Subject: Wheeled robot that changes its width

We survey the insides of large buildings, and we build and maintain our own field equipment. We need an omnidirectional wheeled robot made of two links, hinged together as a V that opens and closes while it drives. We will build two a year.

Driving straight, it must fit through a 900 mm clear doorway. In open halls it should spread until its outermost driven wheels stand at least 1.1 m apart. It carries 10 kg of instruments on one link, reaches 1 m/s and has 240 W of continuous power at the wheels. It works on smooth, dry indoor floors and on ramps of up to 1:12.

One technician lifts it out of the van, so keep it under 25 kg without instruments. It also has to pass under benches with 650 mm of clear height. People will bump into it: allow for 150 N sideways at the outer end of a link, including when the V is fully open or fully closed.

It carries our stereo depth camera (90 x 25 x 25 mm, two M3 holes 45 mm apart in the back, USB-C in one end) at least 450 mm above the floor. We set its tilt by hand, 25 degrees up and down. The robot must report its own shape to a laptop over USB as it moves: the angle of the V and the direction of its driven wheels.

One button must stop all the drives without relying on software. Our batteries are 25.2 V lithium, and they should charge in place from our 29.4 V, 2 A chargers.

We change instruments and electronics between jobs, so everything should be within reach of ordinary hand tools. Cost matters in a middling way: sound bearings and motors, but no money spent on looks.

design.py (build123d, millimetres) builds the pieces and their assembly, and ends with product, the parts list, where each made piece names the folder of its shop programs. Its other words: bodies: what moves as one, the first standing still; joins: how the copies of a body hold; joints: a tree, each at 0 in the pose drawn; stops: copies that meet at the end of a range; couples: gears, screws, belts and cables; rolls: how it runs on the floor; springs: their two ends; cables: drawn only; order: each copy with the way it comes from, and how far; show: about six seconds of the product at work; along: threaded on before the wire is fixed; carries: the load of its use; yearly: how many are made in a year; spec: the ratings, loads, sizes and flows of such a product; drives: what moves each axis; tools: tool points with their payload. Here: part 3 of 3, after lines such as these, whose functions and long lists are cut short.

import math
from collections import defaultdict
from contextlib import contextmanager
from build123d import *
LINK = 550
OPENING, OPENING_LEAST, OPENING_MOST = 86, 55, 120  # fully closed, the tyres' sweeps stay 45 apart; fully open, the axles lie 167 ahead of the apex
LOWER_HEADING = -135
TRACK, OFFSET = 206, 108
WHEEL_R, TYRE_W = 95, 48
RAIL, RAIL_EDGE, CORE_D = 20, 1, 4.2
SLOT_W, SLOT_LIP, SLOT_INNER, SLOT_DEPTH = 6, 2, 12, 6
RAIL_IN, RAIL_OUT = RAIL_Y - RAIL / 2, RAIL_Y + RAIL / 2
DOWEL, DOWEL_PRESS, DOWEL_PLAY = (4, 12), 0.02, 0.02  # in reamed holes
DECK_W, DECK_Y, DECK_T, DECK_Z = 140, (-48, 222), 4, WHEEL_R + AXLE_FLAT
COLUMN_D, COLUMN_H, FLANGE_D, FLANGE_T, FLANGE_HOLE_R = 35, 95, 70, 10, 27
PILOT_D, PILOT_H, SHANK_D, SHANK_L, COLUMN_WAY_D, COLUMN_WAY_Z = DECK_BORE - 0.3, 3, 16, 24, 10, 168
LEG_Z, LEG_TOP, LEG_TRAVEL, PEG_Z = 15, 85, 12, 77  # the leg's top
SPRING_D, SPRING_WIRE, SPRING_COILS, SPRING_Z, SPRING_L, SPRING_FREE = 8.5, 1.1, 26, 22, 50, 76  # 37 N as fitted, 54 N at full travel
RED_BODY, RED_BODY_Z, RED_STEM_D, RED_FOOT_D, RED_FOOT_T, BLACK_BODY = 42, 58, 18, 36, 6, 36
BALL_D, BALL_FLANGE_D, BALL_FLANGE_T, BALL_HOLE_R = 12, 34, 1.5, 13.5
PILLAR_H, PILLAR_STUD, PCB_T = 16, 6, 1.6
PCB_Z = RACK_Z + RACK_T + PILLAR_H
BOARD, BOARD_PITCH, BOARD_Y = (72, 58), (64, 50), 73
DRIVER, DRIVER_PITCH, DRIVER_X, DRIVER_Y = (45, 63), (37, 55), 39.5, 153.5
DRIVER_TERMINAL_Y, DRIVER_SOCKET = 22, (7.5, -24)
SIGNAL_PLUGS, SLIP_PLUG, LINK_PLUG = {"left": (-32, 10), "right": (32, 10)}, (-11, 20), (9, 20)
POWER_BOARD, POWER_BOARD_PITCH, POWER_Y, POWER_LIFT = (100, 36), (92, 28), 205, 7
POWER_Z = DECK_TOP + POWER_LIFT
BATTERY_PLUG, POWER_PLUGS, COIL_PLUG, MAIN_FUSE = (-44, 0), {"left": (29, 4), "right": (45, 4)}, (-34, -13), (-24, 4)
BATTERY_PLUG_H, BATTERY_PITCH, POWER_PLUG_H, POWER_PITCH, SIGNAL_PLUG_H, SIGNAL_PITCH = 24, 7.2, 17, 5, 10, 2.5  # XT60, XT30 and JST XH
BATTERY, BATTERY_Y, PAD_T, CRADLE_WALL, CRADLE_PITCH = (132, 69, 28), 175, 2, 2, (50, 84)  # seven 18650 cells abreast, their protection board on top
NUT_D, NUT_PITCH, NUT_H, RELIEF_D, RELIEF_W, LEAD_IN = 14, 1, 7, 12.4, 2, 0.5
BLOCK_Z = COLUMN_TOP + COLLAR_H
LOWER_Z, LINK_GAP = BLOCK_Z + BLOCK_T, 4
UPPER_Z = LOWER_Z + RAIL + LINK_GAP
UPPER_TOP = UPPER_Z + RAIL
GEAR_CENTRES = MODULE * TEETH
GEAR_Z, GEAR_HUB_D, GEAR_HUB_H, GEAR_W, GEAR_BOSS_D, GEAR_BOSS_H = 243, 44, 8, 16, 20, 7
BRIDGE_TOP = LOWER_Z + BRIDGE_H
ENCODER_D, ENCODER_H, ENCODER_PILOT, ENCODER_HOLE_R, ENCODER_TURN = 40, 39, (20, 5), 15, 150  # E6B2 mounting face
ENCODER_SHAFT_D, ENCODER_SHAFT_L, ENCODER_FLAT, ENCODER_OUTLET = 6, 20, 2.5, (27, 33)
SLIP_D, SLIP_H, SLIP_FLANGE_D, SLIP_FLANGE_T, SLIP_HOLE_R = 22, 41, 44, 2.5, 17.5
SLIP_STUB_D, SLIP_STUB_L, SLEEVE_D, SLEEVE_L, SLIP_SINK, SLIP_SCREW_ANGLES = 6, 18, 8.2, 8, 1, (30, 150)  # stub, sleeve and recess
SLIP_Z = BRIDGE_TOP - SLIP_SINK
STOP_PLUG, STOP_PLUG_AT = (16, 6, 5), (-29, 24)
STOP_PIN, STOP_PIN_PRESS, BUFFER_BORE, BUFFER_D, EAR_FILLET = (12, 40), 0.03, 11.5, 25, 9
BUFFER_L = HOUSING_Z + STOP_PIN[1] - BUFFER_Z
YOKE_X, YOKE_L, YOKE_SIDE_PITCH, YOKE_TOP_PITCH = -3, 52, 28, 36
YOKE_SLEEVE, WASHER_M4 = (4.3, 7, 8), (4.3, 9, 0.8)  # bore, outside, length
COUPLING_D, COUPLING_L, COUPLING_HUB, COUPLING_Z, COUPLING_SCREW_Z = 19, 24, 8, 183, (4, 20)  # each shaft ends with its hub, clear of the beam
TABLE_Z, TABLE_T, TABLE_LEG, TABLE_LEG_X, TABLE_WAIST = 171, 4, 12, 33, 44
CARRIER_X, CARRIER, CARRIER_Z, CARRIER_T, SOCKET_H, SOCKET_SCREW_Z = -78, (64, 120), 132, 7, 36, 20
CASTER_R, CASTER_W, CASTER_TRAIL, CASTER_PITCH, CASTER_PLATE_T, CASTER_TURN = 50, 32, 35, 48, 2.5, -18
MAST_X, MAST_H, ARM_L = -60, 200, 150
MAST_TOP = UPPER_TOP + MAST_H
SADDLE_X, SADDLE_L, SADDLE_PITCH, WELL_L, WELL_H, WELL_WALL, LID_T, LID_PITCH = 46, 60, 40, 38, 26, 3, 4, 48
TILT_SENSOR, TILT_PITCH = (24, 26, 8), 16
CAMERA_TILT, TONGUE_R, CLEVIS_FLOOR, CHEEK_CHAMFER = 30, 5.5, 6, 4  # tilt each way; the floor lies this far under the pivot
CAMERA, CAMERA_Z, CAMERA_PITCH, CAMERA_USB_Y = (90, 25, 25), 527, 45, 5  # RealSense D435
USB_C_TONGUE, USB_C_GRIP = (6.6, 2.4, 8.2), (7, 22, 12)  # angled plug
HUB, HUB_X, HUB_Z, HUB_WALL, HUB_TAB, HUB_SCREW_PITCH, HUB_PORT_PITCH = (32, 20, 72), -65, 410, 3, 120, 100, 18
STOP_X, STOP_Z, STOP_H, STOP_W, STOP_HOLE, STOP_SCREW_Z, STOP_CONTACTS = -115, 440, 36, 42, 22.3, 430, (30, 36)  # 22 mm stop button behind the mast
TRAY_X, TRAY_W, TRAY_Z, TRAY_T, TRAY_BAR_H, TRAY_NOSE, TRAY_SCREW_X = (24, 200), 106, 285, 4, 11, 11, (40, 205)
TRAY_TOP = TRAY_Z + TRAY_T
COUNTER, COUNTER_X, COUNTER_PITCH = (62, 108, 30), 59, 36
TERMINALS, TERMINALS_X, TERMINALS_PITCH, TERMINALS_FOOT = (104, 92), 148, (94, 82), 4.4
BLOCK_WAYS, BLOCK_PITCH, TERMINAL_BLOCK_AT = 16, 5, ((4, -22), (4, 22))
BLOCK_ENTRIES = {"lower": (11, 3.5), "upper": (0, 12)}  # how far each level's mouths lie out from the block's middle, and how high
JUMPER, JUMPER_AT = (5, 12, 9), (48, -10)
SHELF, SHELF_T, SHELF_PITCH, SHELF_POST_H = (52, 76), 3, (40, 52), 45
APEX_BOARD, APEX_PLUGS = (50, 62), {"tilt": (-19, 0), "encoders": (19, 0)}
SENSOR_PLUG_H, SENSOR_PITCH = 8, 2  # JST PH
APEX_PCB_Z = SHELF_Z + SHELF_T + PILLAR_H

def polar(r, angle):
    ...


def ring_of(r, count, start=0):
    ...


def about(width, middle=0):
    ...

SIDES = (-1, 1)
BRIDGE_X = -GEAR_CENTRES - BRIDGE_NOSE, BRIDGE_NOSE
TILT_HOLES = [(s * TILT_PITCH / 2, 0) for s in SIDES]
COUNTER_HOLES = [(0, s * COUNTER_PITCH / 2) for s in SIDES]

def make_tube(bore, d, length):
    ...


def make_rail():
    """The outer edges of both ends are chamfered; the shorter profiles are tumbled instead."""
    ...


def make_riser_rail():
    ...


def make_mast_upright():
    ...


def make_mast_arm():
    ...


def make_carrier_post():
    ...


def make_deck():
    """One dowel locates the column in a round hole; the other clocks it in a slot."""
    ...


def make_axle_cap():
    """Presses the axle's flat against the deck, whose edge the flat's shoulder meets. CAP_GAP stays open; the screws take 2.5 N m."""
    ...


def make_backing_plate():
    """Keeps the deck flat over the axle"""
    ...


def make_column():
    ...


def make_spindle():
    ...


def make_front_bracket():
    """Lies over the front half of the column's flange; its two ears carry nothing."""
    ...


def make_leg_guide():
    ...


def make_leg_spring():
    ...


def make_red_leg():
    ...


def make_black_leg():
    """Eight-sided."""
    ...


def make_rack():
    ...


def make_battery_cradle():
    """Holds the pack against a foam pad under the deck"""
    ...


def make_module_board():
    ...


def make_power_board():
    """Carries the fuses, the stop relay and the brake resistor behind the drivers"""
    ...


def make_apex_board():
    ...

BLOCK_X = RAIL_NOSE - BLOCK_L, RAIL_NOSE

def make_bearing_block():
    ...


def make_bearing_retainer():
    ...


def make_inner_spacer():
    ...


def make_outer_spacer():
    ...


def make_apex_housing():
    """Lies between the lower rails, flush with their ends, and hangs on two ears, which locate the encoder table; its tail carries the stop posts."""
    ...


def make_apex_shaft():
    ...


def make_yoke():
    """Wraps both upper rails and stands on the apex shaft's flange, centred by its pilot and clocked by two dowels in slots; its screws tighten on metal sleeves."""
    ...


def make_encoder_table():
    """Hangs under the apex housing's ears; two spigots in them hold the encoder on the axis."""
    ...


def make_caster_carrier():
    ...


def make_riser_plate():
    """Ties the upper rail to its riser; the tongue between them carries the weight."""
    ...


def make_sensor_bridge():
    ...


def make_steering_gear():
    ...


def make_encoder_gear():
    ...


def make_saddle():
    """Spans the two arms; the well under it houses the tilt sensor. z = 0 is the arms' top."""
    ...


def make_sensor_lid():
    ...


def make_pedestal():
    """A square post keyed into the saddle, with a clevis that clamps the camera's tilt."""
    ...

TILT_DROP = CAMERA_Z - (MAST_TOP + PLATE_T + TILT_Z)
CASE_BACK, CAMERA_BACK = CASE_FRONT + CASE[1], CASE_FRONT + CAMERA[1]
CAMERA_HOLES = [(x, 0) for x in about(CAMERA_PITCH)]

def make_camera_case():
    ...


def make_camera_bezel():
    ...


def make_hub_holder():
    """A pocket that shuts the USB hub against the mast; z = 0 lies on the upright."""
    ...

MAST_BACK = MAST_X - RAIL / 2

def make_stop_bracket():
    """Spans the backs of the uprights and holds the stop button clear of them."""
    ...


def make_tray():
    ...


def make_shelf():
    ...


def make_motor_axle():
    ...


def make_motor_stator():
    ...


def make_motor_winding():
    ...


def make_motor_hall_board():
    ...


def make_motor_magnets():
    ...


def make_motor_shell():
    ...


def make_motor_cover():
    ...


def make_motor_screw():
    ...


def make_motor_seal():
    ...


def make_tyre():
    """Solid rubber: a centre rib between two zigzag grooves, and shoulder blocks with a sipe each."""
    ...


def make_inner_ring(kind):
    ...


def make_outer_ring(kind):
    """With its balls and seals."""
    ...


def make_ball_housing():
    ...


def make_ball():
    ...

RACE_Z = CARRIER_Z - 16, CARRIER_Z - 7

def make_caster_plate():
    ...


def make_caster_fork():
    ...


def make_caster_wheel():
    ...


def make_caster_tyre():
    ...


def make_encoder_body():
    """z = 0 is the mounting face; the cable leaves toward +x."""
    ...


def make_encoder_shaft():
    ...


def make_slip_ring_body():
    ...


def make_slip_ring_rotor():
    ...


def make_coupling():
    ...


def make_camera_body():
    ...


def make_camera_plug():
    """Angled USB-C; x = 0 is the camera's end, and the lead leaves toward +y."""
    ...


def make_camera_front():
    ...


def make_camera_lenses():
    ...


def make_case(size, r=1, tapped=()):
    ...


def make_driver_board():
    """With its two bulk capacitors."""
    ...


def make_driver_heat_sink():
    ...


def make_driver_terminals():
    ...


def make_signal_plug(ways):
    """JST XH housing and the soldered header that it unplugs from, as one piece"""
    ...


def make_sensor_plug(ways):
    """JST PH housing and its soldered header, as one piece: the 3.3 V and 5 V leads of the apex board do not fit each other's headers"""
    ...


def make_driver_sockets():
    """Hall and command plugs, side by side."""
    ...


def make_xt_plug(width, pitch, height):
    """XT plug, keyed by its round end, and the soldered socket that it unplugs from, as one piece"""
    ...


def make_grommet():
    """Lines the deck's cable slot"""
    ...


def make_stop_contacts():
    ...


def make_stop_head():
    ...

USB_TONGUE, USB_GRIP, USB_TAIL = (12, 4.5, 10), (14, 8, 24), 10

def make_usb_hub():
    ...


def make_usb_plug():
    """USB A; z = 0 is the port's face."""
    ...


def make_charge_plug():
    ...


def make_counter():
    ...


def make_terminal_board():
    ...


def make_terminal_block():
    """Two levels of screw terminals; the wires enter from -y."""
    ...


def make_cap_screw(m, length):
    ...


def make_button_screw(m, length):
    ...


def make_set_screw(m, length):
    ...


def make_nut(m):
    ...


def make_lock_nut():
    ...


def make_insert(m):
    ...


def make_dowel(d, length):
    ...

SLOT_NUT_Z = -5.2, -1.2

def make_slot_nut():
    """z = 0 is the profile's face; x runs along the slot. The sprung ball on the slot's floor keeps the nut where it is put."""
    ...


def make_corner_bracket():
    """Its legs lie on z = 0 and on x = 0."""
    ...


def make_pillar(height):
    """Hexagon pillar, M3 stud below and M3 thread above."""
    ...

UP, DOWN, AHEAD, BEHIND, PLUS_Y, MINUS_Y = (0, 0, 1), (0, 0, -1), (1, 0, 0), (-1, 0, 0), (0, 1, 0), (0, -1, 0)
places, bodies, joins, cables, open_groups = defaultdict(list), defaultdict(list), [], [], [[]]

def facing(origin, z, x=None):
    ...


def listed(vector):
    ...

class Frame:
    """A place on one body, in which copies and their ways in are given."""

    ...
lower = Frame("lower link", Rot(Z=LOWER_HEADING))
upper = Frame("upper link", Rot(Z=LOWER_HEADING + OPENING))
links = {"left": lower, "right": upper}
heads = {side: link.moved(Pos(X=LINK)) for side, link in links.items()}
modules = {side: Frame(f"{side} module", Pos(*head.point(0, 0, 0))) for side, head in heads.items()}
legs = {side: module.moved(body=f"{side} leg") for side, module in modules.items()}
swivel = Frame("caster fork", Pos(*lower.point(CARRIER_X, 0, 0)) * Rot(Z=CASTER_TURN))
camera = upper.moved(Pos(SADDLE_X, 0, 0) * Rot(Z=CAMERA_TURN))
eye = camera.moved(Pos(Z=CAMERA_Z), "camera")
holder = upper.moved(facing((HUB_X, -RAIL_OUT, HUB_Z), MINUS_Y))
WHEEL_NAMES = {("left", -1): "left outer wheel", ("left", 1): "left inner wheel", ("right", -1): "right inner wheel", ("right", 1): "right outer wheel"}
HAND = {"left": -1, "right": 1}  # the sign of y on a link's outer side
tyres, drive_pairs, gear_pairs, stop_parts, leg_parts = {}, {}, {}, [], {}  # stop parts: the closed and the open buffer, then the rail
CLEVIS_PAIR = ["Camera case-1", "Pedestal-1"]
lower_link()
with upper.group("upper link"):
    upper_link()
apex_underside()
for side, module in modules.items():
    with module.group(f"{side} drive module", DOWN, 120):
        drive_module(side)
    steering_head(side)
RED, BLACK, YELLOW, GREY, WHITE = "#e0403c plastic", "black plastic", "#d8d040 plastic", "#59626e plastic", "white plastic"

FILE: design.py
def cable(d, finish, *runs, bend=None):
    """Runs are (frame, corners). Corners are rounded by the bend radius, or else as widely as they allow."""
    corners = [(frame.body, Vector(frame.point(*p))) for frame, points in runs for p in points]
    ways = [(b - a).normalized() for (_, a), (_, b) in zip(corners, corners[1:])]
    spans = [(b - a).length for (_, a), (_, b) in zip(corners, corners[1:])]
    turns = [0, *[math.tan(math.radians(a.get_angle(b)) / 2) for a, b in zip(ways, ways[1:])], 0]
    through = [(corners[0][0], corners[0][1], ways[0])]
    for k in range(1, len(corners) - 1):
        if turns[k] > 1e-3:
            body, corner = corners[k]
            radius = min(bend or math.inf, spans[k - 1] / (turns[k - 1] + turns[k]), spans[k] / (turns[k] + turns[k + 1]))
            through += [(body, corner - ways[k - 1] * radius * turns[k], ways[k - 1]), (body, corner + ways[k] * radius * turns[k], ways[k])]
    through.append((corners[-1][0], corners[-1][1], ways[-1]))
    kept = [p for p, after in zip(through, through[1:]) if (after[1] - p[1]).length > 1.5] + through[-1:]
    kept[0] = through[0]
    cables.append({"d": d, "finish": finish, "through": [[body, listed(point), listed(way)] for body, point, way in kept]})


def over(start, end, z):
    """Up from one terminal, across at height z, and down into the other."""
    return [start, (*start[:2], z), (*end[:2], z), end]


def module_cables(m):
    top, power_top = PCB_Z + PCB_T, POWER_Z + PCB_T
    pins = lambda at, pitch, height: [(at[0], POWER_Y + y, power_top + height) for y in about(pitch, at[1])[::-1]]  # plus, minus
    pack = BATTERY_Y - BATTERY[1] / 2, DECK_Z - PAD_T - BATTERY[2] / 2
    for x, finish, pin in zip((2, -2), (RED, BLACK), pins(BATTERY_PLUG, BATTERY_PITCH, BATTERY_PLUG_H)):
        cable(3.6, finish, (m, [(x, *pack), (x, OFFSET + 4, pack[1]), (x, OFFSET + 4, 156), (x, pin[1], 156), (*pin[:2], 156), pin]), bend=12)
    for k, (d, finish) in zip((-1.5, -0.5, 1), ((2, RED), (2, BLACK), (2.6, YELLOW))):
        x, plug = 1.6 * k, (SLIP_PLUG[0] + k * SIGNAL_PITCH, BOARD_Y + SLIP_PLUG[1], top + SIGNAL_PLUG_H)
        y = 2 * (finish == BLACK) - 1
        cable(d, finish, (m, [(0.7 * x, y, SLIP_Z - SLIP_STUB_L), (0.7 * x, y, COLUMN_WAY_Z), (x, COLUMN_D, COLUMN_WAY_Z), (*plug[:2], COLUMN_WAY_Z), plug]), bend=8)
    link, coil = (LINK_PLUG[0], BOARD_Y + LINK_PLUG[1], top + SIGNAL_PLUG_H), (COIL_PLUG[0], POWER_Y + COIL_PLUG[1], power_top + SIGNAL_PLUG_H)
    cable(3, BLACK, (m, [link, (*link[:2], 172), (6, OFFSET, 172), (6, coil[1], 172), (*coil[:2], 172), coil]), bend=10)
    for s, name in zip(SIDES, SIGNAL_PLUGS):
        terminal = lambda k: (s * DRIVER_X + k * POWER_PITCH, DRIVER_Y + DRIVER_TERMINAL_Y, top + 10)
        socket = lambda k: (s * DRIVER_X + k * DRIVER_SOCKET[0], DRIVER_Y + DRIVER_SOCKET[1], top + SIGNAL_PLUG_H)
        inside = s * (TRACK / 2 - 4)
        phase, hall = OFFSET + 1.6, OFFSET - 2.6
        cable(5, BLACK, (m, [(inside, phase, WHEEL_R), *over((s * 12, phase, WHEEL_R), (*terminal(-1)[:2], top + 12), 188)]), bend=19)
        cable(3, BLACK, (m, [(inside, hall, WHEEL_R), *over((s * 18, hall, WHEEL_R), socket(-1), 176)]), bend=12)
        for k, finish, pin in zip((1, 2), (RED, BLACK), pins(POWER_PLUGS[name], POWER_PITCH, POWER_PLUG_H)):
            cable(2.8, finish, (m, over(pin, terminal(k), 187 - 4 * s - 4 * k)), bend=11)
        x, y = SIGNAL_PLUGS[name]
        cable(3, RED, (m, over((x, BOARD_Y + y, top + SIGNAL_PLUG_H), socket(1), 174)), bend=12)


def slip_ring_leads(side, red, black, plug, way, yellow, onward):
    """The charging pair stands free; between each lead's last two corners a shrink sleeve covers its splice to the plug's thinner tail.
    The yellow stop pair loops down to its plug on the bridge, and goes on in the rail's inner slot."""
    head = heads[side]
    frame = Frame(head.body, modules[side].location)
    frame.put("Charge plug", facing(plug, way), way)
    for x, finish, corners in ((-2, RED, red), (2, BLACK, black)):
        end = Vector(plug) + Vector(way).cross(Vector(PLUS_Y)) * x
        start, tail = map(Vector, corners[-2:])
        along = (tail - start).normalized()
        cable(2.6, finish, (frame, [(2.5 * x, 0, SLIP_TOP), *corners[:-2], tuple(start - along * 20), tuple(start)]))
        cable(4.5, GREY, (frame, corners[-2:]))
        cable(1.5, finish, (frame, [tuple(tail), tuple(tail + along * 8), tuple(end - Vector(way) * 20), tuple(end)]))
    (inner, outer), y, z = about(STOP_PLUG[0], STOP_PLUG_AT[0]), -HAND[side] * STOP_PLUG_AT[1], BRIDGE_TOP + STOP_PLUG[2] / 2
    cable(2.6, YELLOW, (frame, yellow), (head, [(outer + 22, y, z), (outer, y, z)]))
    _, slot_y, slot_z = onward[0][1][0]
    drop, terminal = BRIDGE_X[0] - 8, (STOP_X, HAND[side] * STOP_CONTACTS[0] / 4)
    rise = [(MAST_BACK - 14, 18 + 4 * HAND[side], z) for z in (UPPER_TOP + 12, 350)] + [(*terminal, 380), (*terminal, STOP_Z - STOP_CONTACTS[1])]
    cable(2.6, BLACK, (head, [(inner, y, z), (drop, y, z), (drop, y, slot_z), (drop - 25, slot_y, slot_z)]), *onward, (upper, rise), bend=10)


for module in modules.values():
    module_cables(module)
SLIP_TOP, IN_SLOT, LOWER_MID, UPPER_MID = SLIP_Z + SLIP_H, RAIL_IN + SLOT_DEPTH - 2, LOWER_Z + RAIL / 2, UPPER_Z + RAIL / 2
slip_ring_leads("left", [(-5, 0, 350), (-45, 0, 380), (-100, 0, 386), (-124, 0, 386)], [(5, 3, 332), (-40, 3, 366), (-100, 3, 378), (-124, 3, 378)], (-150, 0, 340), DOWN,
                [(4, 5, SLIP_TOP), (6, 5, 341), (4, -18, 341), (-12, -24, 296), (-48, -16, 290), (-50, 10, 304), (-10, 22, 300), (19, 8, 304), (15, -22, 303)],
                [(lower, [(135, IN_SLOT, LOWER_MID), (102, 20, LOWER_MID), (102, 20, 300)]), (upper, [(-14, -62, 335), (-36, -60, 286), (MAST_BACK - 14, -58, UPPER_TOP + 12)])])
slip_ring_leads("right", [(-5, 0, 352), (6, 0, 388), (-23, 0, 436), (-20, 0, 500), (-20, 0, 524)], [(5, 0, 350), (17, 4, 386), (-17, 4, 436), (-13, 4, 512), (1, 4, 530)], (32, 0, 485), DOWN,
                [(4, 6, SLIP_TOP), (4, 6, 356), (-36, 0, 374), (-80, -14, 354), (-66, -30, 316), (-36, -38, 290)],
                [(upper, [(MAST_X + 15, -IN_SLOT, UPPER_MID), (MAST_BACK - 14, 0, UPPER_MID)])])


def terminal_way(level, k):
    """The mouth of the k-th way of the far terminal block."""
    (x, y), (out, z) = TERMINAL_BLOCK_AT[1], BLOCK_ENTRIES[level]
    return TERMINALS_X + x + BLOCK_PITCH * (k - (BLOCK_WAYS - 1) / 2), y + out, TRAY_TOP + TERMINALS_FOOT + PCB_T + z


def fanned(k, lead=30):
    """An encoder cable's five cores, in the lower ways about the k-th. Gives the last corners of its sheath."""
    x, y, z = terminal_way("lower", k)
    for core, finish in enumerate((RED, BLACK, WHITE, RED, BLACK), -2):
        end = terminal_way("lower", k + core)
        cable(1.2, finish, (upper, [(x + 0.6 * core, y + 24, z), (x + 0.6 * core, y + 19, z), (end[0], y + 6, z), end]))
    return [(x, y + 24 + lead, z), (x, y + 24, z)]


OUTLET_Z = BRIDGE_TOP + ENCODER_OUTLET[1]
OUTLET = [(LINK - GEAR_CENTRES + x, y, OUTLET_Z) for x, y in (polar(ENCODER_OUTLET[0], ENCODER_TURN), polar(ENCODER_OUTLET[0] + 24, ENCODER_TURN))]
cable(4, GREY, (lower, OUTLET + [(410, 10, 255), (370, 5, 218), (290, 15, 208), (190, 15, 216), (112, 10, 200), (102, 13, 256)]),
      (upper, [(12, -66, 335), (36, -50, 375), (60, 60, 350), *fanned(2, 40)]))
cable(4, GREY, (upper, OUTLET + [(370, 30, 276), (300, 38, 280), (230, 62, 276), *fanned(13)]))
cable(4, GREY, (lower, [(0, ENCODER_OUTLET[0], TABLE_Z - ENCODER_OUTLET[1]), (0, 70, TABLE_Z - ENCODER_OUTLET[1]), (-20, 100, 100), (-56, 110, 100), (-58, 108, 150)]),
      (upper, [(terminal_way("lower", 7)[0], 87, 250), *fanned(7)]))
for k, finish in enumerate((RED, BLACK, RED, RED, RED)):  # 5 V, 0 V and the three index lines
    x, y = APEX_PLUGS["encoders"]
    start, end = (YOKE_X + x, y + SIGNAL_PITCH * (k - 2), APEX_PCB_Z + PCB_T + SIGNAL_PLUG_H), terminal_way("upper", 3 + 2 * k + (k > 1))
    cable(1.8, finish, (upper, [start, (*start[:2], 364 + 2 * k), (50, 30 + 4 * k, 345 + 2 * k), (95, 58, 318 + k), (end[0], 56 + k, end[2] + 2), (end[0], 40, end[2]), end]))
for y in range(-32, 33, 8):
    x = TERMINALS_X + 7 - TERMINALS[0] / 2
    cable(1.2, (WHITE, RED, "#3a6fb0 plastic")[y // 8 % 3], (upper, [(COUNTER_X + COUNTER[0] / 2 + 4, y, TRAY_TOP + 21), (x, y, TRAY_TOP + 21), (x, y, TRAY_TOP + TERMINALS_FOOT + PCB_T + 6)]))

PLUG_END = HUB_X + HUB[0] / 2 + USB_GRIP[2] + USB_TAIL, -RAIL_OUT - HUB[1] / 2
from_plug = lambda k: [(*PLUG_END, HUB_Z + k * HUB_PORT_PITCH), (PLUG_END[0] + 20, PLUG_END[1], HUB_Z + k * HUB_PORT_PITCH)]
CAMERA_LEAD = (CAMERA[0] + USB_C_GRIP[0]) / 2, CAMERA_USB_Y + USB_C_GRIP[1] - 4
cable(4, WHITE, (eye, [(*CAMERA_LEAD, 0), (CAMERA_LEAD[0], 48, 0)]), (camera, [(-10, 44, CAMERA_Z), (-10, 44, 458)]),
      (upper, [(-58, -12, 456), (-58, -14, 482), (-10, -2, 487), (50, 26, 495), (112, 8, 490), (106, 0, 445), (60, 0, 390), (90, 10, 345), (170, 50, 330), (235, 55, 285), (255, -45, 274), (175, -45, 312), (120, -45, 332), (66, -48, 335), *from_plug(1)[::-1]]))
cable(3, BLACK, (upper, [*from_plug(0), (45, -50, 340), (62, 10, 326), (COUNTER_X, 88, 340), (COUNTER_X, 88, TRAY_TOP + 12), (COUNTER_X, COUNTER[1] / 2, TRAY_TOP + 12)]))
cable(3.5, WHITE, (upper, [*from_plug(-1), (34, -70, 350), (0, -76, 290), (-56, -74, 290), (-50, -70, 335), (YOKE_X, -62, APEX_PCB_Z + 8), (YOKE_X, -APEX_BOARD[1] / 2 + 6, APEX_PCB_Z + 3)]))
HOST_PLUG, HOST_WAY = (-114, -66, 268), (Vector(-95, -66, 300) - Vector(-114, -66, 268)).normalized()
upper.put("Black USB plug", facing(Vector(HOST_PLUG), tuple(HOST_WAY), PLUS_Y), MINUS_Y)
cable(3.5, BLACK, (upper, [(HUB_X - 10, PLUG_END[1], HUB_Z - HUB[2] / 2), (HUB_X - 10, -66, 334), tuple(Vector(HOST_PLUG) + HOST_WAY * (USB_GRIP[2] + USB_TAIL))]))
cable(3, "#40305a plastic", (upper, [(SADDLE_X - TILT_SENSOR[0] / 2, 0, MAST_TOP - WELL_H + 4), (-5, 0, MAST_TOP - WELL_H + 4), (-5, 8, 395), (YOKE_X + APEX_PLUGS["tilt"][0], 0, 375),
                                     (YOKE_X + APEX_PLUGS["tilt"][0], 0, APEX_PCB_Z + PCB_T + SENSOR_PLUG_H)]))


def show_steps(path=((150, 0), (750, 30), (1350, -20), (1600, 0), (2000, 0), (1450, 0)), key_mm=100, fine=50, nudge=3, mm_a_second=400):
    arms = {"left steering": (lower, LINK, OFFSET), "right steering": (upper, LINK, OFFSET), "caster swivel": (lower, CARRIER_X, CASTER_TRAIL)}
    heading = {"left steering": 0, "right steering": 0, "caster swivel": CASTER_TURN}
    steps, caster_wheel = [], 0

    def pivot(link, x, roll, apex):
        return Vector(*polar(x, LOWER_HEADING + (OPENING + apex if link is upper else 0))) - Vector(0, roll)

    for start, end in zip(((0, 0), *path), path):
        keys = math.ceil(abs(end[0] - start[0]) / key_mm)
        poses = [[a + (b - a) * k / (keys * fine) for a, b in zip(start, end)] for k in range(keys * fine + 1)]
        if end[0] < start[0]:  # a slight swerve starts the swing
            heading = dict(zip(heading, (nudge, -nudge, nudge)))
        for k, (before, now) in enumerate(zip(poses, poses[1:]), 1):
            for name, (link, x, trail) in arms.items():
                moved, axle = pivot(link, x, *now) - pivot(link, x, *before), Vector(*polar(1, heading[name]))
                heading[name] += math.degrees(moved.dot(axle) / trail)
            caster_wheel += math.degrees((now[0] - before[0]) * polar(1, heading["caster swivel"])[0] / CASTER_R)
            if k % fine == 0:
                move = {"roll": now[0], "apex": now[1], "left steering": heading["left steering"], "right steering": heading["right steering"] - now[1],
                        "caster swivel": heading["caster swivel"] - CASTER_TURN, "caster wheel": caster_wheel}
                steps.append({"move": {name: round(value, 1) for name, value in move.items()}, "seconds": round(abs(end[0] - start[0]) / keys / mm_a_second, 2), "steady": True})
    return steps


def copies(name, piece):
    return [at * piece for at in places[name]]


if __name__ == "__main__":
    assembly = Compound(children=[
        *copies("Rail", make_rail()),  # Rail
        *copies("Riser rail", make_riser_rail()),  # Riser rail
        *copies("Mast upright", make_mast_upright()),  # Mast upright
        *copies("Mast arm", make_mast_arm()),  # Mast arm
        *copies("Carrier post", make_carrier_post()),  # Carrier post
        *copies("Deck", make_deck()),  # Deck
        *copies("Axle cap", make_axle_cap()),  # Axle cap
        *copies("Backing plate", make_backing_plate()),  # Backing plate
        *copies("Column", make_column()),  # Column
        *copies("Leg guide", make_leg_guide()),  # Leg guide
        *copies("Leg spring", make_leg_spring()),  # Leg spring
        *copies("Spindle", make_spindle()),  # Spindle
        *copies("Bearing block", make_bearing_block()),  # Bearing block
        *copies("Apex housing", make_apex_housing()),  # Apex housing
        *copies("Apex shaft", make_apex_shaft()),  # Apex shaft
        *copies("Bearing retainer", make_bearing_retainer()),  # Bearing retainer
        *copies("Inner spacer", make_inner_spacer()),  # Inner spacer
        *copies("Outer spacer", make_outer_spacer()),  # Outer spacer
        *copies("Front bracket", make_front_bracket()),  # Front bracket
        *copies("Black leg", make_black_leg()),  # Black leg
        *copies("Red leg", make_red_leg()),  # Red leg
        *copies("Rack", make_rack()),  # Rack
        *copies("Battery cradle", make_battery_cradle()),  # Battery cradle
        *copies("Stop bracket", make_stop_bracket()),  # Stop bracket
        *copies("Riser plate", make_riser_plate()),  # Riser plate
        *copies("Sensor bridge", make_sensor_bridge()),  # Sensor bridge
        *copies("Steering gear", make_steering_gear()),  # Steering gear

        *copies("Encoder gear", make_encoder_gear()),  # Encoder gear
        *copies("Yoke", make_yoke()),  # Yoke
        *copies("Encoder table", make_encoder_table()),  # Encoder table
        *copies("Caster carrier", make_caster_carrier()),  # Caster carrier
        *copies("Saddle", make_saddle()),  # Saddle
        *copies("Sensor lid", make_sensor_lid()),  # Sensor lid
        *copies("Pedestal", make_pedestal()),  # Pedestal
        *copies("Camera case", make_camera_case()),  # Camera case
        *copies("Camera bezel", make_camera_bezel()),  # Camera bezel
        *copies("Hub holder", make_hub_holder()),  # Hub holder
        *copies("Tray", make_tray()),  # Tray
        *copies("Shelf", make_shelf()),  # Shelf
        *copies("Module board", make_module_board()),  # Module board
        *copies("Power board", make_power_board()),  # Power board
        *copies("Apex board", make_apex_board()),  # Apex board
        *copies("Motor axle", make_motor_axle()),  # Motor axle
        *copies("Motor stator", make_motor_stator()),  # Motor stator
        *copies("Motor winding", make_motor_winding()),  # Motor winding
        *copies("Motor Hall board", make_motor_hall_board()),  # Motor Hall board
        *copies("Motor magnets", make_motor_magnets()),  # Motor magnets
        *copies("Motor shell", make_motor_shell()),  # Motor shell
        *copies("Motor cover", make_motor_cover()),  # Motor cover
        *copies("Motor screw", make_motor_screw()),  # Motor screw
        *copies("Motor seal", make_motor_seal()),  # Motor seal
        *copies("Motor inboard inner ring", make_inner_ring("6003")),  # Motor inboard inner ring
        *copies("Motor inboard outer ring", make_outer_ring("6003")),  # Motor inboard outer ring
        *copies("Motor outboard inner ring", make_inner_ring("6001")),  # Motor outboard inner ring
        *copies("Motor outboard outer ring", make_outer_ring("6001")),  # Motor outboard outer ring
        *copies("Tyre", make_tyre()),  # Tyre
        *copies("Bearing inner ring", make_inner_ring("6202")),  # Bearing inner ring
        *copies("Bearing outer ring", make_outer_ring("6202")),  # Bearing outer ring
        *copies("Ball housing", make_ball_housing()),  # Ball housing
        *copies("Caster ball", make_ball()),  # Caster ball
        *copies("Caster plate", make_caster_plate()),  # Caster plate
        *copies("Caster fork", make_caster_fork()),  # Caster fork
        *copies("Caster wheel", make_caster_wheel()),  # Caster wheel
        *copies("Caster tyre", make_caster_tyre()),  # Caster tyre
        *copies("Encoder body", make_encoder_body()),  # Encoder body
        *copies("Encoder shaft", make_encoder_shaft()),  # Encoder shaft
        *copies("Coupling", make_coupling()),  # Coupling
        *copies("Slip ring body", make_slip_ring_body()),  # Slip ring body
        *copies("Slip ring rotor", make_slip_ring_rotor()),  # Slip ring rotor
        *copies("Slip ring sleeve", make_tube(SLIP_STUB_D, SLEEVE_D, SLEEVE_L)),  # Slip ring sleeve
        *copies("Stop pin", make_dowel(*STOP_PIN)),  # Stop pin
        *copies("Dowel", make_dowel(*DOWEL)),  # Dowel
        *copies("Yoke sleeve", make_tube(*YOKE_SLEEVE)),  # Yoke sleeve
        *copies("Washer M4", make_tube(*WASHER_M4)),  # Washer M4
        *copies("Stop buffer", make_tube(BUFFER_BORE, BUFFER_D, BUFFER_L)),  # Stop buffer
        *copies("Camera body", make_camera_body()),  # Camera body
        *copies("Camera front", make_camera_front()),  # Camera front
        *copies("Camera lenses", make_camera_lenses()),  # Camera lenses
        *copies("Camera plug", make_camera_plug()),  # Camera plug
        *copies("Tilt sensor", make_case(TILT_SENSOR, tapped=TILT_HOLES)),  # Tilt sensor
        *copies("USB hub", make_usb_hub()),  # USB hub
        *copies("White USB plug", make_usb_plug()),  # White USB plug
        *copies("Black USB plug", make_usb_plug()),  # Black USB plug
        *copies("Counter", make_counter()),  # Counter
        *copies("Terminal board", make_terminal_board()),  # Terminal board
        *copies("Terminal block", make_terminal_block()),  # Terminal block
        *copies("Terminal jumper", make_case(JUMPER, 0.5)),  # Terminal jumper
        *copies("Battery", make_case(BATTERY, 3)),  # Battery
        *copies("Battery pad", make_case((*BATTERY[:2], PAD_T), 3)),  # Battery pad
        *copies("Driver board", make_driver_board()),  # Driver board
        *copies("Driver heat sink", make_driver_heat_sink()),  # Driver heat sink
        *copies("Driver terminals", make_driver_terminals()),  # Driver terminals
        *copies("Driver sockets", make_driver_sockets()),  # Driver sockets
        *copies("Grommet", make_grommet()),  # Grommet
        *copies("Stop head", make_stop_head()),  # Stop head
        *copies("Stop contacts", make_stop_contacts()),  # Stop contacts
        *copies("Stop plug", make_case(STOP_PLUG)),  # Stop plug
        *copies("Battery plug", make_xt_plug(8.2, BATTERY_PITCH, BATTERY_PLUG_H)),  # Battery plug
        *copies("Power plug", make_xt_plug(5.2, POWER_PITCH, POWER_PLUG_H)),  # Power plug
        *copies("Signal plug", make_signal_plug(5)),  # Signal plug
        *copies("Sensor plug", make_sensor_plug(5)),  # Sensor plug
        *copies("Slip ring plug", make_signal_plug(4)),  # Slip ring plug
        *copies("Link plug", make_signal_plug(3)),  # Link plug
        *copies("Charge plug", make_charge_plug()),  # Charge plug
        *copies("Corner bracket", make_corner_bracket()),  # Corner bracket
        *copies("Slot nut", make_slot_nut()),  # Slot nut
        *copies("Nylon pillar", make_pillar(PILLAR_H)),  # Nylon pillar
        *copies("Nylon spacer", make_tube(3.2, 6, POWER_LIFT)),  # Nylon spacer
        *copies("Apex pillar", make_pillar(PILLAR_H)),  # Apex pillar
        *copies("Shelf post", make_pillar(SHELF_POST_H)),  # Shelf post
        *copies("Pivot nut", make_nut(NUT_D)),  # Pivot nut
        *copies("Lock nut M5", make_lock_nut()),  # Lock nut M5
        *copies("Black nut M4", make_nut(4)),  # Black nut M4
        *copies("Insert M3", make_insert(3)),  # Insert M3
        *copies("Insert M4", make_insert(4)),  # Insert M4
        *copies("Black screw M3x8", make_button_screw(3, 8)),  # Black screw M3x8
        *copies("Black screw M4x30", make_button_screw(4, 30)),  # Black screw M4x30
        *copies("Button screw M3x6", make_button_screw(3, 6)),  # Button screw M3x6
        *copies("Button screw M3x8", make_button_screw(3, 8)),  # Button screw M3x8
        *copies("Button screw M3x10", make_button_screw(3, 10)),  # Button screw M3x10
        *copies("Button screw M3x12", make_button_screw(3, 12)),  # Button screw M3x12
        *copies("Button screw M4x8", make_button_screw(4, 8)),  # Button screw M4x8
        *copies("Button screw M5x8", make_button_screw(5, 8)),  # Button screw M5x8
        *copies("Button screw M5x10", make_button_screw(5, 10)),  # Button screw M5x10
        *copies("Button screw M5x16", make_button_screw(5, 16)),  # Button screw M5x16
        *copies("Cap screw M4x10", make_cap_screw(4, 10)),  # Cap screw M4x10
        *copies("Cap screw M4x14", make_cap_screw(4, 14)),  # Cap screw M4x14
        *copies("Cap screw M4x25", make_cap_screw(4, 25)),  # Cap screw M4x25
        *copies("Cap screw M5x20", make_cap_screw(5, 20)),  # Cap screw M5x20
        *copies("Cap screw M5x40", make_cap_screw(5, 40)),  # Cap screw M5x40
        *copies("Cap screw M5x60", make_cap_screw(5, 60)),  # Cap screw M5x60
        *copies("Set screw M3x6", make_set_screw(3, 6)),  # Set screw M3x6
        *copies("Set screw M3x12", make_set_screw(3, 12)),  # Set screw M3x12
    ])


def thread(d, start, end, male=False, pitch=None):
    return {"male": male, "d": d, "pitch": pitch or {3: 0.5, 4: 0.7, 5: 0.8}[d], "from": list(start), "to": list(end)}


def tapped(d, points, start, end):
    return [thread(d, (x, y, start), (x, y, end)) for x, y in points]


def pillar_threads(height):
    return [thread(3, (0, 0, 0), (0, 0, -PILLAR_STUD), True), thread(3, (0, 0, height), (0, 0, height - 8))]


def unit(name, finish, material, grams, threads=None):
    return {"bought": name, "finish": finish, "material": material, "grams": grams, **({"threads": threads} if threads else {})}


def hinge(name, on, moves, at, axis=UP, **more):
    return {"name": name, "type": "hinge", "on": on, "moves": moves, "at": at, "axis": list(axis), **more}


PROFILE, ALUMINIUM = ("aluminium 6063-T6", "aluminium"), ("aluminium 6061-T6", "aluminium")
STAINLESS, SHEET_STEEL = ("stainless steel 303", "stainless steel"), ("stainless steel 304", "stainless steel")
BLACK_PRINT, BLUE_PRINT, LAMINATE = ("PETG", "#1c1d22 plastic"), ("PETG", "#1468d0 plastic"), ("FR4", "#c8955a plastic")
HUB_MOTOR = "brushless hub motor wheel with Hall sensors, 190 mm, 36 V 250 W"
MOTOR_DRIVER = "brushless motor driver with Hall inputs, 6 to 60 V, 16 A"
ENCODER = "incremental rotary encoder E6B2, 40 mm, 5 V"
SLIP_RING = "capsule slip ring, 22 mm, four circuits, 5 A"
BALL_CASTER, CASTER = "flanged ball caster, 12 mm ball, 150 N", "swivel caster, 100 mm rubber wheel, 600 N"
DEPTH_CAMERA = "stereo depth camera D435, USB 5 V 0.7 A"
MADE = {
    "Rail": PROFILE,
    "Riser rail": PROFILE,
    "Mast upright": PROFILE,
    "Mast arm": PROFILE,
    "Carrier post": PROFILE,
    "Deck": ALUMINIUM,
    "Axle cap": ALUMINIUM,
    "Backing plate": ALUMINIUM,
    "Column": ALUMINIUM,
    "Leg guide": STAINLESS,
    "Leg spring": ("spring steel", "steel"),
    "Spindle": STAINLESS,
    "Bearing block": ("aluminium 6061-T6", "#d9d6c8 paint"),
    "Apex housing": ("aluminium 6061-T6", "black anodised aluminium"),
    "Apex shaft": STAINLESS,
    "Bearing retainer": SHEET_STEEL,
    "Inner spacer": STAINLESS,
    "Outer spacer": STAINLESS,
    "Front bracket": BLACK_PRINT,
    "Black leg": BLACK_PRINT,
    "Red leg": ("PETG", "#d82a30 plastic"),
    "Rack": BLACK_PRINT,
    "Battery cradle": BLACK_PRINT,
    "Stop bracket": BLACK_PRINT,
    "Riser plate": BLACK_PRINT,
    "Sensor bridge": BLACK_PRINT,
    "Steering gear": BLUE_PRINT,
    "Encoder gear": BLUE_PRINT,
    "Yoke": BLACK_PRINT,
    "Encoder table": BLACK_PRINT,
    "Caster carrier": BLACK_PRINT,
    "Saddle": BLACK_PRINT,
    "Sensor lid": BLACK_PRINT,
    "Pedestal": BLACK_PRINT,
    "Camera case": BLACK_PRINT,
    "Camera bezel": BLACK_PRINT,
    "Hub holder": BLACK_PRINT,
    "Tray": BLACK_PRINT,
    "Shelf": BLACK_PRINT,
    "Module board": LAMINATE,
    "Power board": LAMINATE,
    "Apex board": LAMINATE,
}
APEX_RANGE = [OPENING_LEAST - OPENING, OPENING_MOST - OPENING]

product = {
    "name": "Two-link omnidirectional robot with differential drive modules",
    "yearly": 2,
    "pieces": {
        **{name: {"folder": name.lower().replace(" ", "_"), "material": material, "finish": finish} for name, (material, finish) in MADE.items()},
        "Motor axle": unit(HUB_MOTOR, "blackened steel", "steel", 130),
        "Motor stator": unit(HUB_MOTOR, "steel", "electrical steel", 720),
        "Motor winding": unit(HUB_MOTOR, "copper", "copper", 270),
        "Motor Hall board": unit(HUB_MOTOR, "green plastic", "FR4", 3),
        "Motor magnets": unit(HUB_MOTOR, "chrome", "steel", 340),
        "Motor shell": {**unit(HUB_MOTOR, "aluminium", "aluminium", 600), "inside": "black paint"},
        "Motor cover": unit(HUB_MOTOR, "aluminium", "aluminium", 165),
        "Motor screw": unit(HUB_MOTOR, "zinc steel", "steel", 2),
        "Motor seal": unit(HUB_MOTOR, "black rubber", "rubber NBR", 2),
        "Motor inboard inner ring": unit(HUB_MOTOR, "steel", "steel", 14),
        "Motor inboard outer ring": unit(HUB_MOTOR, "steel", "steel", 25),
        "Motor outboard inner ring": unit(HUB_MOTOR, "steel", "steel", 7),
        "Motor outboard outer ring": unit(HUB_MOTOR, "steel", "steel", 15),
        "Tyre": unit(HUB_MOTOR, "#24272c rubber", "rubber NR", 680),
        "Bearing inner ring": {"bought": "BEARING 6202"},
        "Bearing outer ring": {"bought": "BEARING 6202"},
        "Ball housing": unit(BALL_CASTER, "#d8d2b8 plastic", "acetal (POM)", 5),
        "Caster ball": unit(BALL_CASTER, "steel", "steel", 7),
        "Caster plate": unit(CASTER, "zinc steel", "steel", 110),
        "Caster fork": unit(CASTER, "zinc steel", "steel", 190),
        "Caster wheel": unit(CASTER, "#a8b0b8 plastic", "PP", 70),
        "Caster tyre": unit(CASTER, "#4a5560 rubber", "rubber", 110),
        "Encoder body": unit(ENCODER, "#202024 plastic", "aluminium", 93, tapped(3, ring_of(ENCODER_HOLE_R, 3), 0, 7)),
        "Encoder shaft": unit(ENCODER, "steel", "stainless steel", 7),
        "Coupling": unit("helical beam coupling 6 x 6, 19 x 24", "aluminium", "aluminium", 15, [thread(3, (ENCODER_SHAFT_D / 2, 0, z), (COUPLING_D / 2, 0, z)) for z in COUPLING_SCREW_Z]),
        "Slip ring body": unit(SLIP_RING, "black plastic", "PC", 30),
        "Slip ring rotor": unit(SLIP_RING, "black plastic", "PC", 5),
        "Slip ring sleeve": unit("silicone tube 5 x 8", "white rubber", "silicone", 0.2),
        "Stop pin": {"bought": "ISO2338 12x40"},
        "Dowel": {"bought": "ISO2338 4x12"},
        "Yoke sleeve": unit("steel spacer 4.3 x 7 x 8", "zinc steel", "steel", 1.5),
        "Washer M4": {"bought": "ISO7089 M4", "finish": "stainless steel"},
        "Stop buffer": unit("polyurethane tube 11.5 x 25, 90 Shore A", "black rubber", "TPU", 7),
        "Camera body": unit(DEPTH_CAMERA, "aluminium", "aluminium", 68, [thread(3, (x, CAMERA_BACK, z), (x, CAMERA_BACK - 4, z)) for x, z in CAMERA_HOLES]),
        "Camera front": unit(DEPTH_CAMERA, "#0c0c14 plastic", "glass", 2),
        "Camera lenses": unit(DEPTH_CAMERA, "#687078 plastic", "glass", 2),
        "Camera plug": unit("angled USB-C plug on its white lead", "white plastic", "PVC", 3),
        "Tilt sensor": unit("inclination sensor module, I2C, 3.3 V 10 mA", "black plastic", "ABS", 8, tapped(3, TILT_HOLES, 0, 6)),
        "USB hub": unit("USB 3 hub, three ports, 5 V 1.5 A", "black plastic", "ABS", 35),
        "White USB plug": unit("USB A plug on its white lead", "white plastic", "PVC", 6),
        "Black USB plug": unit("USB A plug on its black lead", "black plastic", "PVC", 6),
        "Counter": unit("USB encoder counter, four channels, 5 V 0.3 A", "#18181c plastic", "ABS", 160, tapped(3, COUNTER_HOLES, 0, 6)),
        "Terminal board": unit("terminal board of the counter, with 50-way header", "#3f8f78 plastic", "FR4", 45),
        "Terminal block": unit("two-level screw terminal block, 32 ways, 5 mm pitch", "#5cc49a plastic", "PA6", 45),
        "Terminal jumper": unit("jumper block of the terminal board", "black plastic", "PA6", 0.5),
        "Battery": unit("lithium-ion pack 7S1P of high-drain 18650 cells, 25.2 V 2.8 Ah 35 A, with protection board and thermistor", "#2858a8 plastic", "PVC", 400),
        "Battery pad": unit("EPDM foam tape, 3 mm, squeezed to 2", "black rubber", "foam", 3),
        "Driver board": unit(MOTOR_DRIVER, "#4878b8 plastic", "FR4", 22),
        "Driver heat sink": unit(MOTOR_DRIVER, "aluminium", "aluminium", 13),
        "Driver terminals": unit(MOTOR_DRIVER, "#30507c plastic", "PA6", 8),
        "Driver sockets": unit(MOTOR_DRIVER, "white plastic", "PA6", 2),
        "Grommet": unit("oblong rubber grommet, 56 x 20 in 4 mm plate", "black rubber", "rubber EPDM", 3),
        "Stop head": unit("latching mushroom stop head, 22 mm", "red plastic", "PA6", 20),
        "Stop contacts": unit("stop switch contact block, two normally closed contacts, 30 V DC 3 A", "black plastic", "PA6", 30),
        "Stop plug": unit("JST SM in-line plug and socket, 2 ways, 3 A", "black plastic", "PA6", 0.5),
        "Battery plug": unit("XT60 plug and socket, pins on the board, 30 A, 60 A peak", "#e0a020 plastic", "PA6", 7),
        "Power plug": unit("XT30 plug and socket, 15 A, 30 A peak", "#e0a020 plastic", "PA6", 2),
        "Signal plug": unit("JST XH plug and header, 5 ways", "white plastic", "PA6", 1),
        "Sensor plug": unit("JST PH plug and header, 5 ways", "white plastic", "PA6", 0.5),
        "Slip ring plug": unit("JST XH plug and header, 4 ways, 3 A", "white plastic", "PA6", 0.8),
        "Link plug": unit("JST XH plug and header, 3 ways, 3 A", "white plastic", "PA6", 0.6),
        "Charge plug": unit("two-pole latching plug, 3 A", "white plastic", "PA6", 1),
        "Corner bracket": unit("die-cast corner bracket, 20 series", "aluminium", "aluminium", 6),
        "Slot nut": unit("slot nut M5 with spring ball, 20 series", "zinc steel", "steel", 2, tapped(5, [(0, 0)], *SLOT_NUT_Z[::-1])),
        "Nylon pillar": unit("nylon hexagon pillar M3 x 16", "white plastic", "PA6", 0.5, pillar_threads(PILLAR_H)),
        "Nylon spacer": unit("nylon spacer 3.2 x 6 x 7", "white plastic", "PA6", 0.2),
        "Apex pillar": unit("aluminium hexagon pillar M3 x 16", "aluminium", "aluminium", 1, pillar_threads(PILLAR_H)),
        "Shelf post": unit("aluminium hexagon pillar M3 x 45", "aluminium", "aluminium", 3, pillar_threads(SHELF_POST_H)),
        "Pivot nut": {"bought": "ISO4035 M14x1"},
        "Lock nut M5": {"bought": "ISO7040 M5"},
        "Black nut M4": {"bought": "ISO4032 M4", "finish": "blackened steel"},
        "Insert M3": {"bought": "INSERT M3x4"},
        "Insert M4": {"bought": "INSERT M4x6"},
        "Black screw M3x8": {"bought": "ISO7380 M3x8", "finish": "blackened steel"},
        "Black screw M4x30": {"bought": "ISO7380 M4x30", "finish": "blackened steel"},
        "Button screw M3x6": {"bought": "ISO7380 M3x6", "finish": "stainless steel"},
        "Button screw M3x8": {"bought": "ISO7380 M3x8", "finish": "stainless steel"},
        "Button screw M3x10": {"bought": "ISO7380 M3x10", "finish": "stainless steel"},
        "Button screw M3x12": {"bought": "ISO7380 M3x12", "finish": "stainless steel"},
        "Button screw M4x8": {"bought": "ISO7380 M4x8", "finish": "stainless steel"},
        "Button screw M5x8": {"bought": "ISO7380 M5x8", "finish": "stainless steel"},
        "Button screw M5x10": {"bought": "ISO7380 M5x10", "finish": "stainless steel"},
        "Button screw M5x16": {"bought": "ISO7380 M5x16", "finish": "stainless steel"},
        "Cap screw M4x10": {"bought": "ISO4762 M4x10", "finish": "stainless steel"},
        "Cap screw M4x14": {"bought": "ISO4762 M4x14", "finish": "stainless steel"},
        "Cap screw M4x25": {"bought": "ISO4762 M4x25", "finish": "stainless steel"},
        "Cap screw M5x20": {"bought": "ISO4762 M5x20", "finish": "stainless steel"},
        "Cap screw M5x40": {"bought": "ISO4762 M5x40", "finish": "stainless steel"},
        "Cap screw M5x60": {"bought": "ISO4762 M5x60", "finish": "stainless steel"},
        "Set screw M3x6": {"bought": "ISO4026 M3x6"},
        "Set screw M3x12": {"bought": "ISO4026 M3x12"},
    },
    "bodies": dict(bodies),
    "joins": joins,
    "joints": [
        hinge("apex", lower.body, upper.body, [0, 0, UPPER_Z], range=APEX_RANGE),
        *[hinge(f"{side} steering", head.body, modules[side].body, head.point(0, 0, BLOCK_Z)) for side, head in heads.items()],
        *[hinge(name, modules[side].body, name, modules[side].point(s * TRACK / 2, OFFSET, WHEEL_R), AHEAD) for (side, s), name in WHEEL_NAMES.items()],
        *[hinge(f"{side} encoder", head.body, f"{side} encoder gear", head.point(-GEAR_CENTRES, 0, GEAR_Z)) for side, head in heads.items()],
        hinge("caster swivel", lower.body, swivel.body, swivel.point(0, 0, RACE_Z[1])),
        hinge("caster wheel", swivel.body, "caster wheel", swivel.point(0, CASTER_TRAIL, CASTER_R), swivel.way(AHEAD)),
        hinge("camera tilt", upper.body, eye.body, eye.point(0, 0, -TILT_DROP), eye.way(AHEAD), range=[-CAMERA_TILT, CAMERA_TILT], holds_by=CLEVIS_PAIR),
        *[{"name": leg.body, "type": "slide", "on": modules[side].body, "moves": leg.body, "at": leg.point(0, 0, RED_BODY_Z), "axis": list(UP), "range": [0, LEG_TRAVEL]} for side, leg in legs.items()],
        *[{"name": f"{side} ball", "type": "ball", "on": m.body, "moves": f"{side} ball", "at": m.point(0, 0, BALL_D / 2), "axis": list(UP), "range": [-180, 180]} for side, m in legs.items()],
    ],
    "stops": [
        *[{"joint": "apex", "at": end, "between": [buffer, stop_parts[-1]]} for end, buffer in zip(APEX_RANGE, stop_parts)],
        *[{"joint": "camera tilt", "at": s * CAMERA_TILT, "between": CLEVIS_PAIR} for s in SIDES],
        *[{"joint": legs[side].body, "at": end, "between": [parts["leg"], stop]} for side, parts in leg_parts.items() for end, stop in parts["stops"].items()],
    ],
    "springs": [{"copy": leg_parts[side]["spring"], "from": [leg.body, leg.point(0, 0, SPRING_Z)], "to": [modules[side].body, leg.point(0, 0, SPRING_Z + SPRING_L)]} for side, leg in legs.items()],
    "couples": [{"follows": f"{side} encoder", "drive": f"{side} steering", "ratio": -1, "between": pair} for side, pair in gear_pairs.items()],
    # Direct drive at 0.67 N m per A in the winding: 7.5 A rated, 15 A peak; 690 degrees a second is 115 rpm.
    "drives": [{"joint": name, "by": pair, "rated": 5, "peak": 10, "speed": 690, "brake": False} for name, pair in drive_pairs.items()],
    "rolls": {"along": list(MINUS_Y), "wheels": [[name, tyre] for name, tyre in tyres.items()]},
    "tools": [{"on": "Rail-3", "at": upper.point((TRAY_X[1] + LINK + BLOCK_X[0]) / 2, 0, UPPER_TOP), "payload_kg": 10}],
    "carries": [{"on": ["Rail-3", "Rail-4"], "newtons": 100}],
    "cables": cables,
    "order": open_groups[0],
    "show": show_steps(),
    "spec": {"grams": 20500, "volts": 25.2, "watts": 240, "loads": [{"joint": "apex", "newton_metres": 82}]},
}
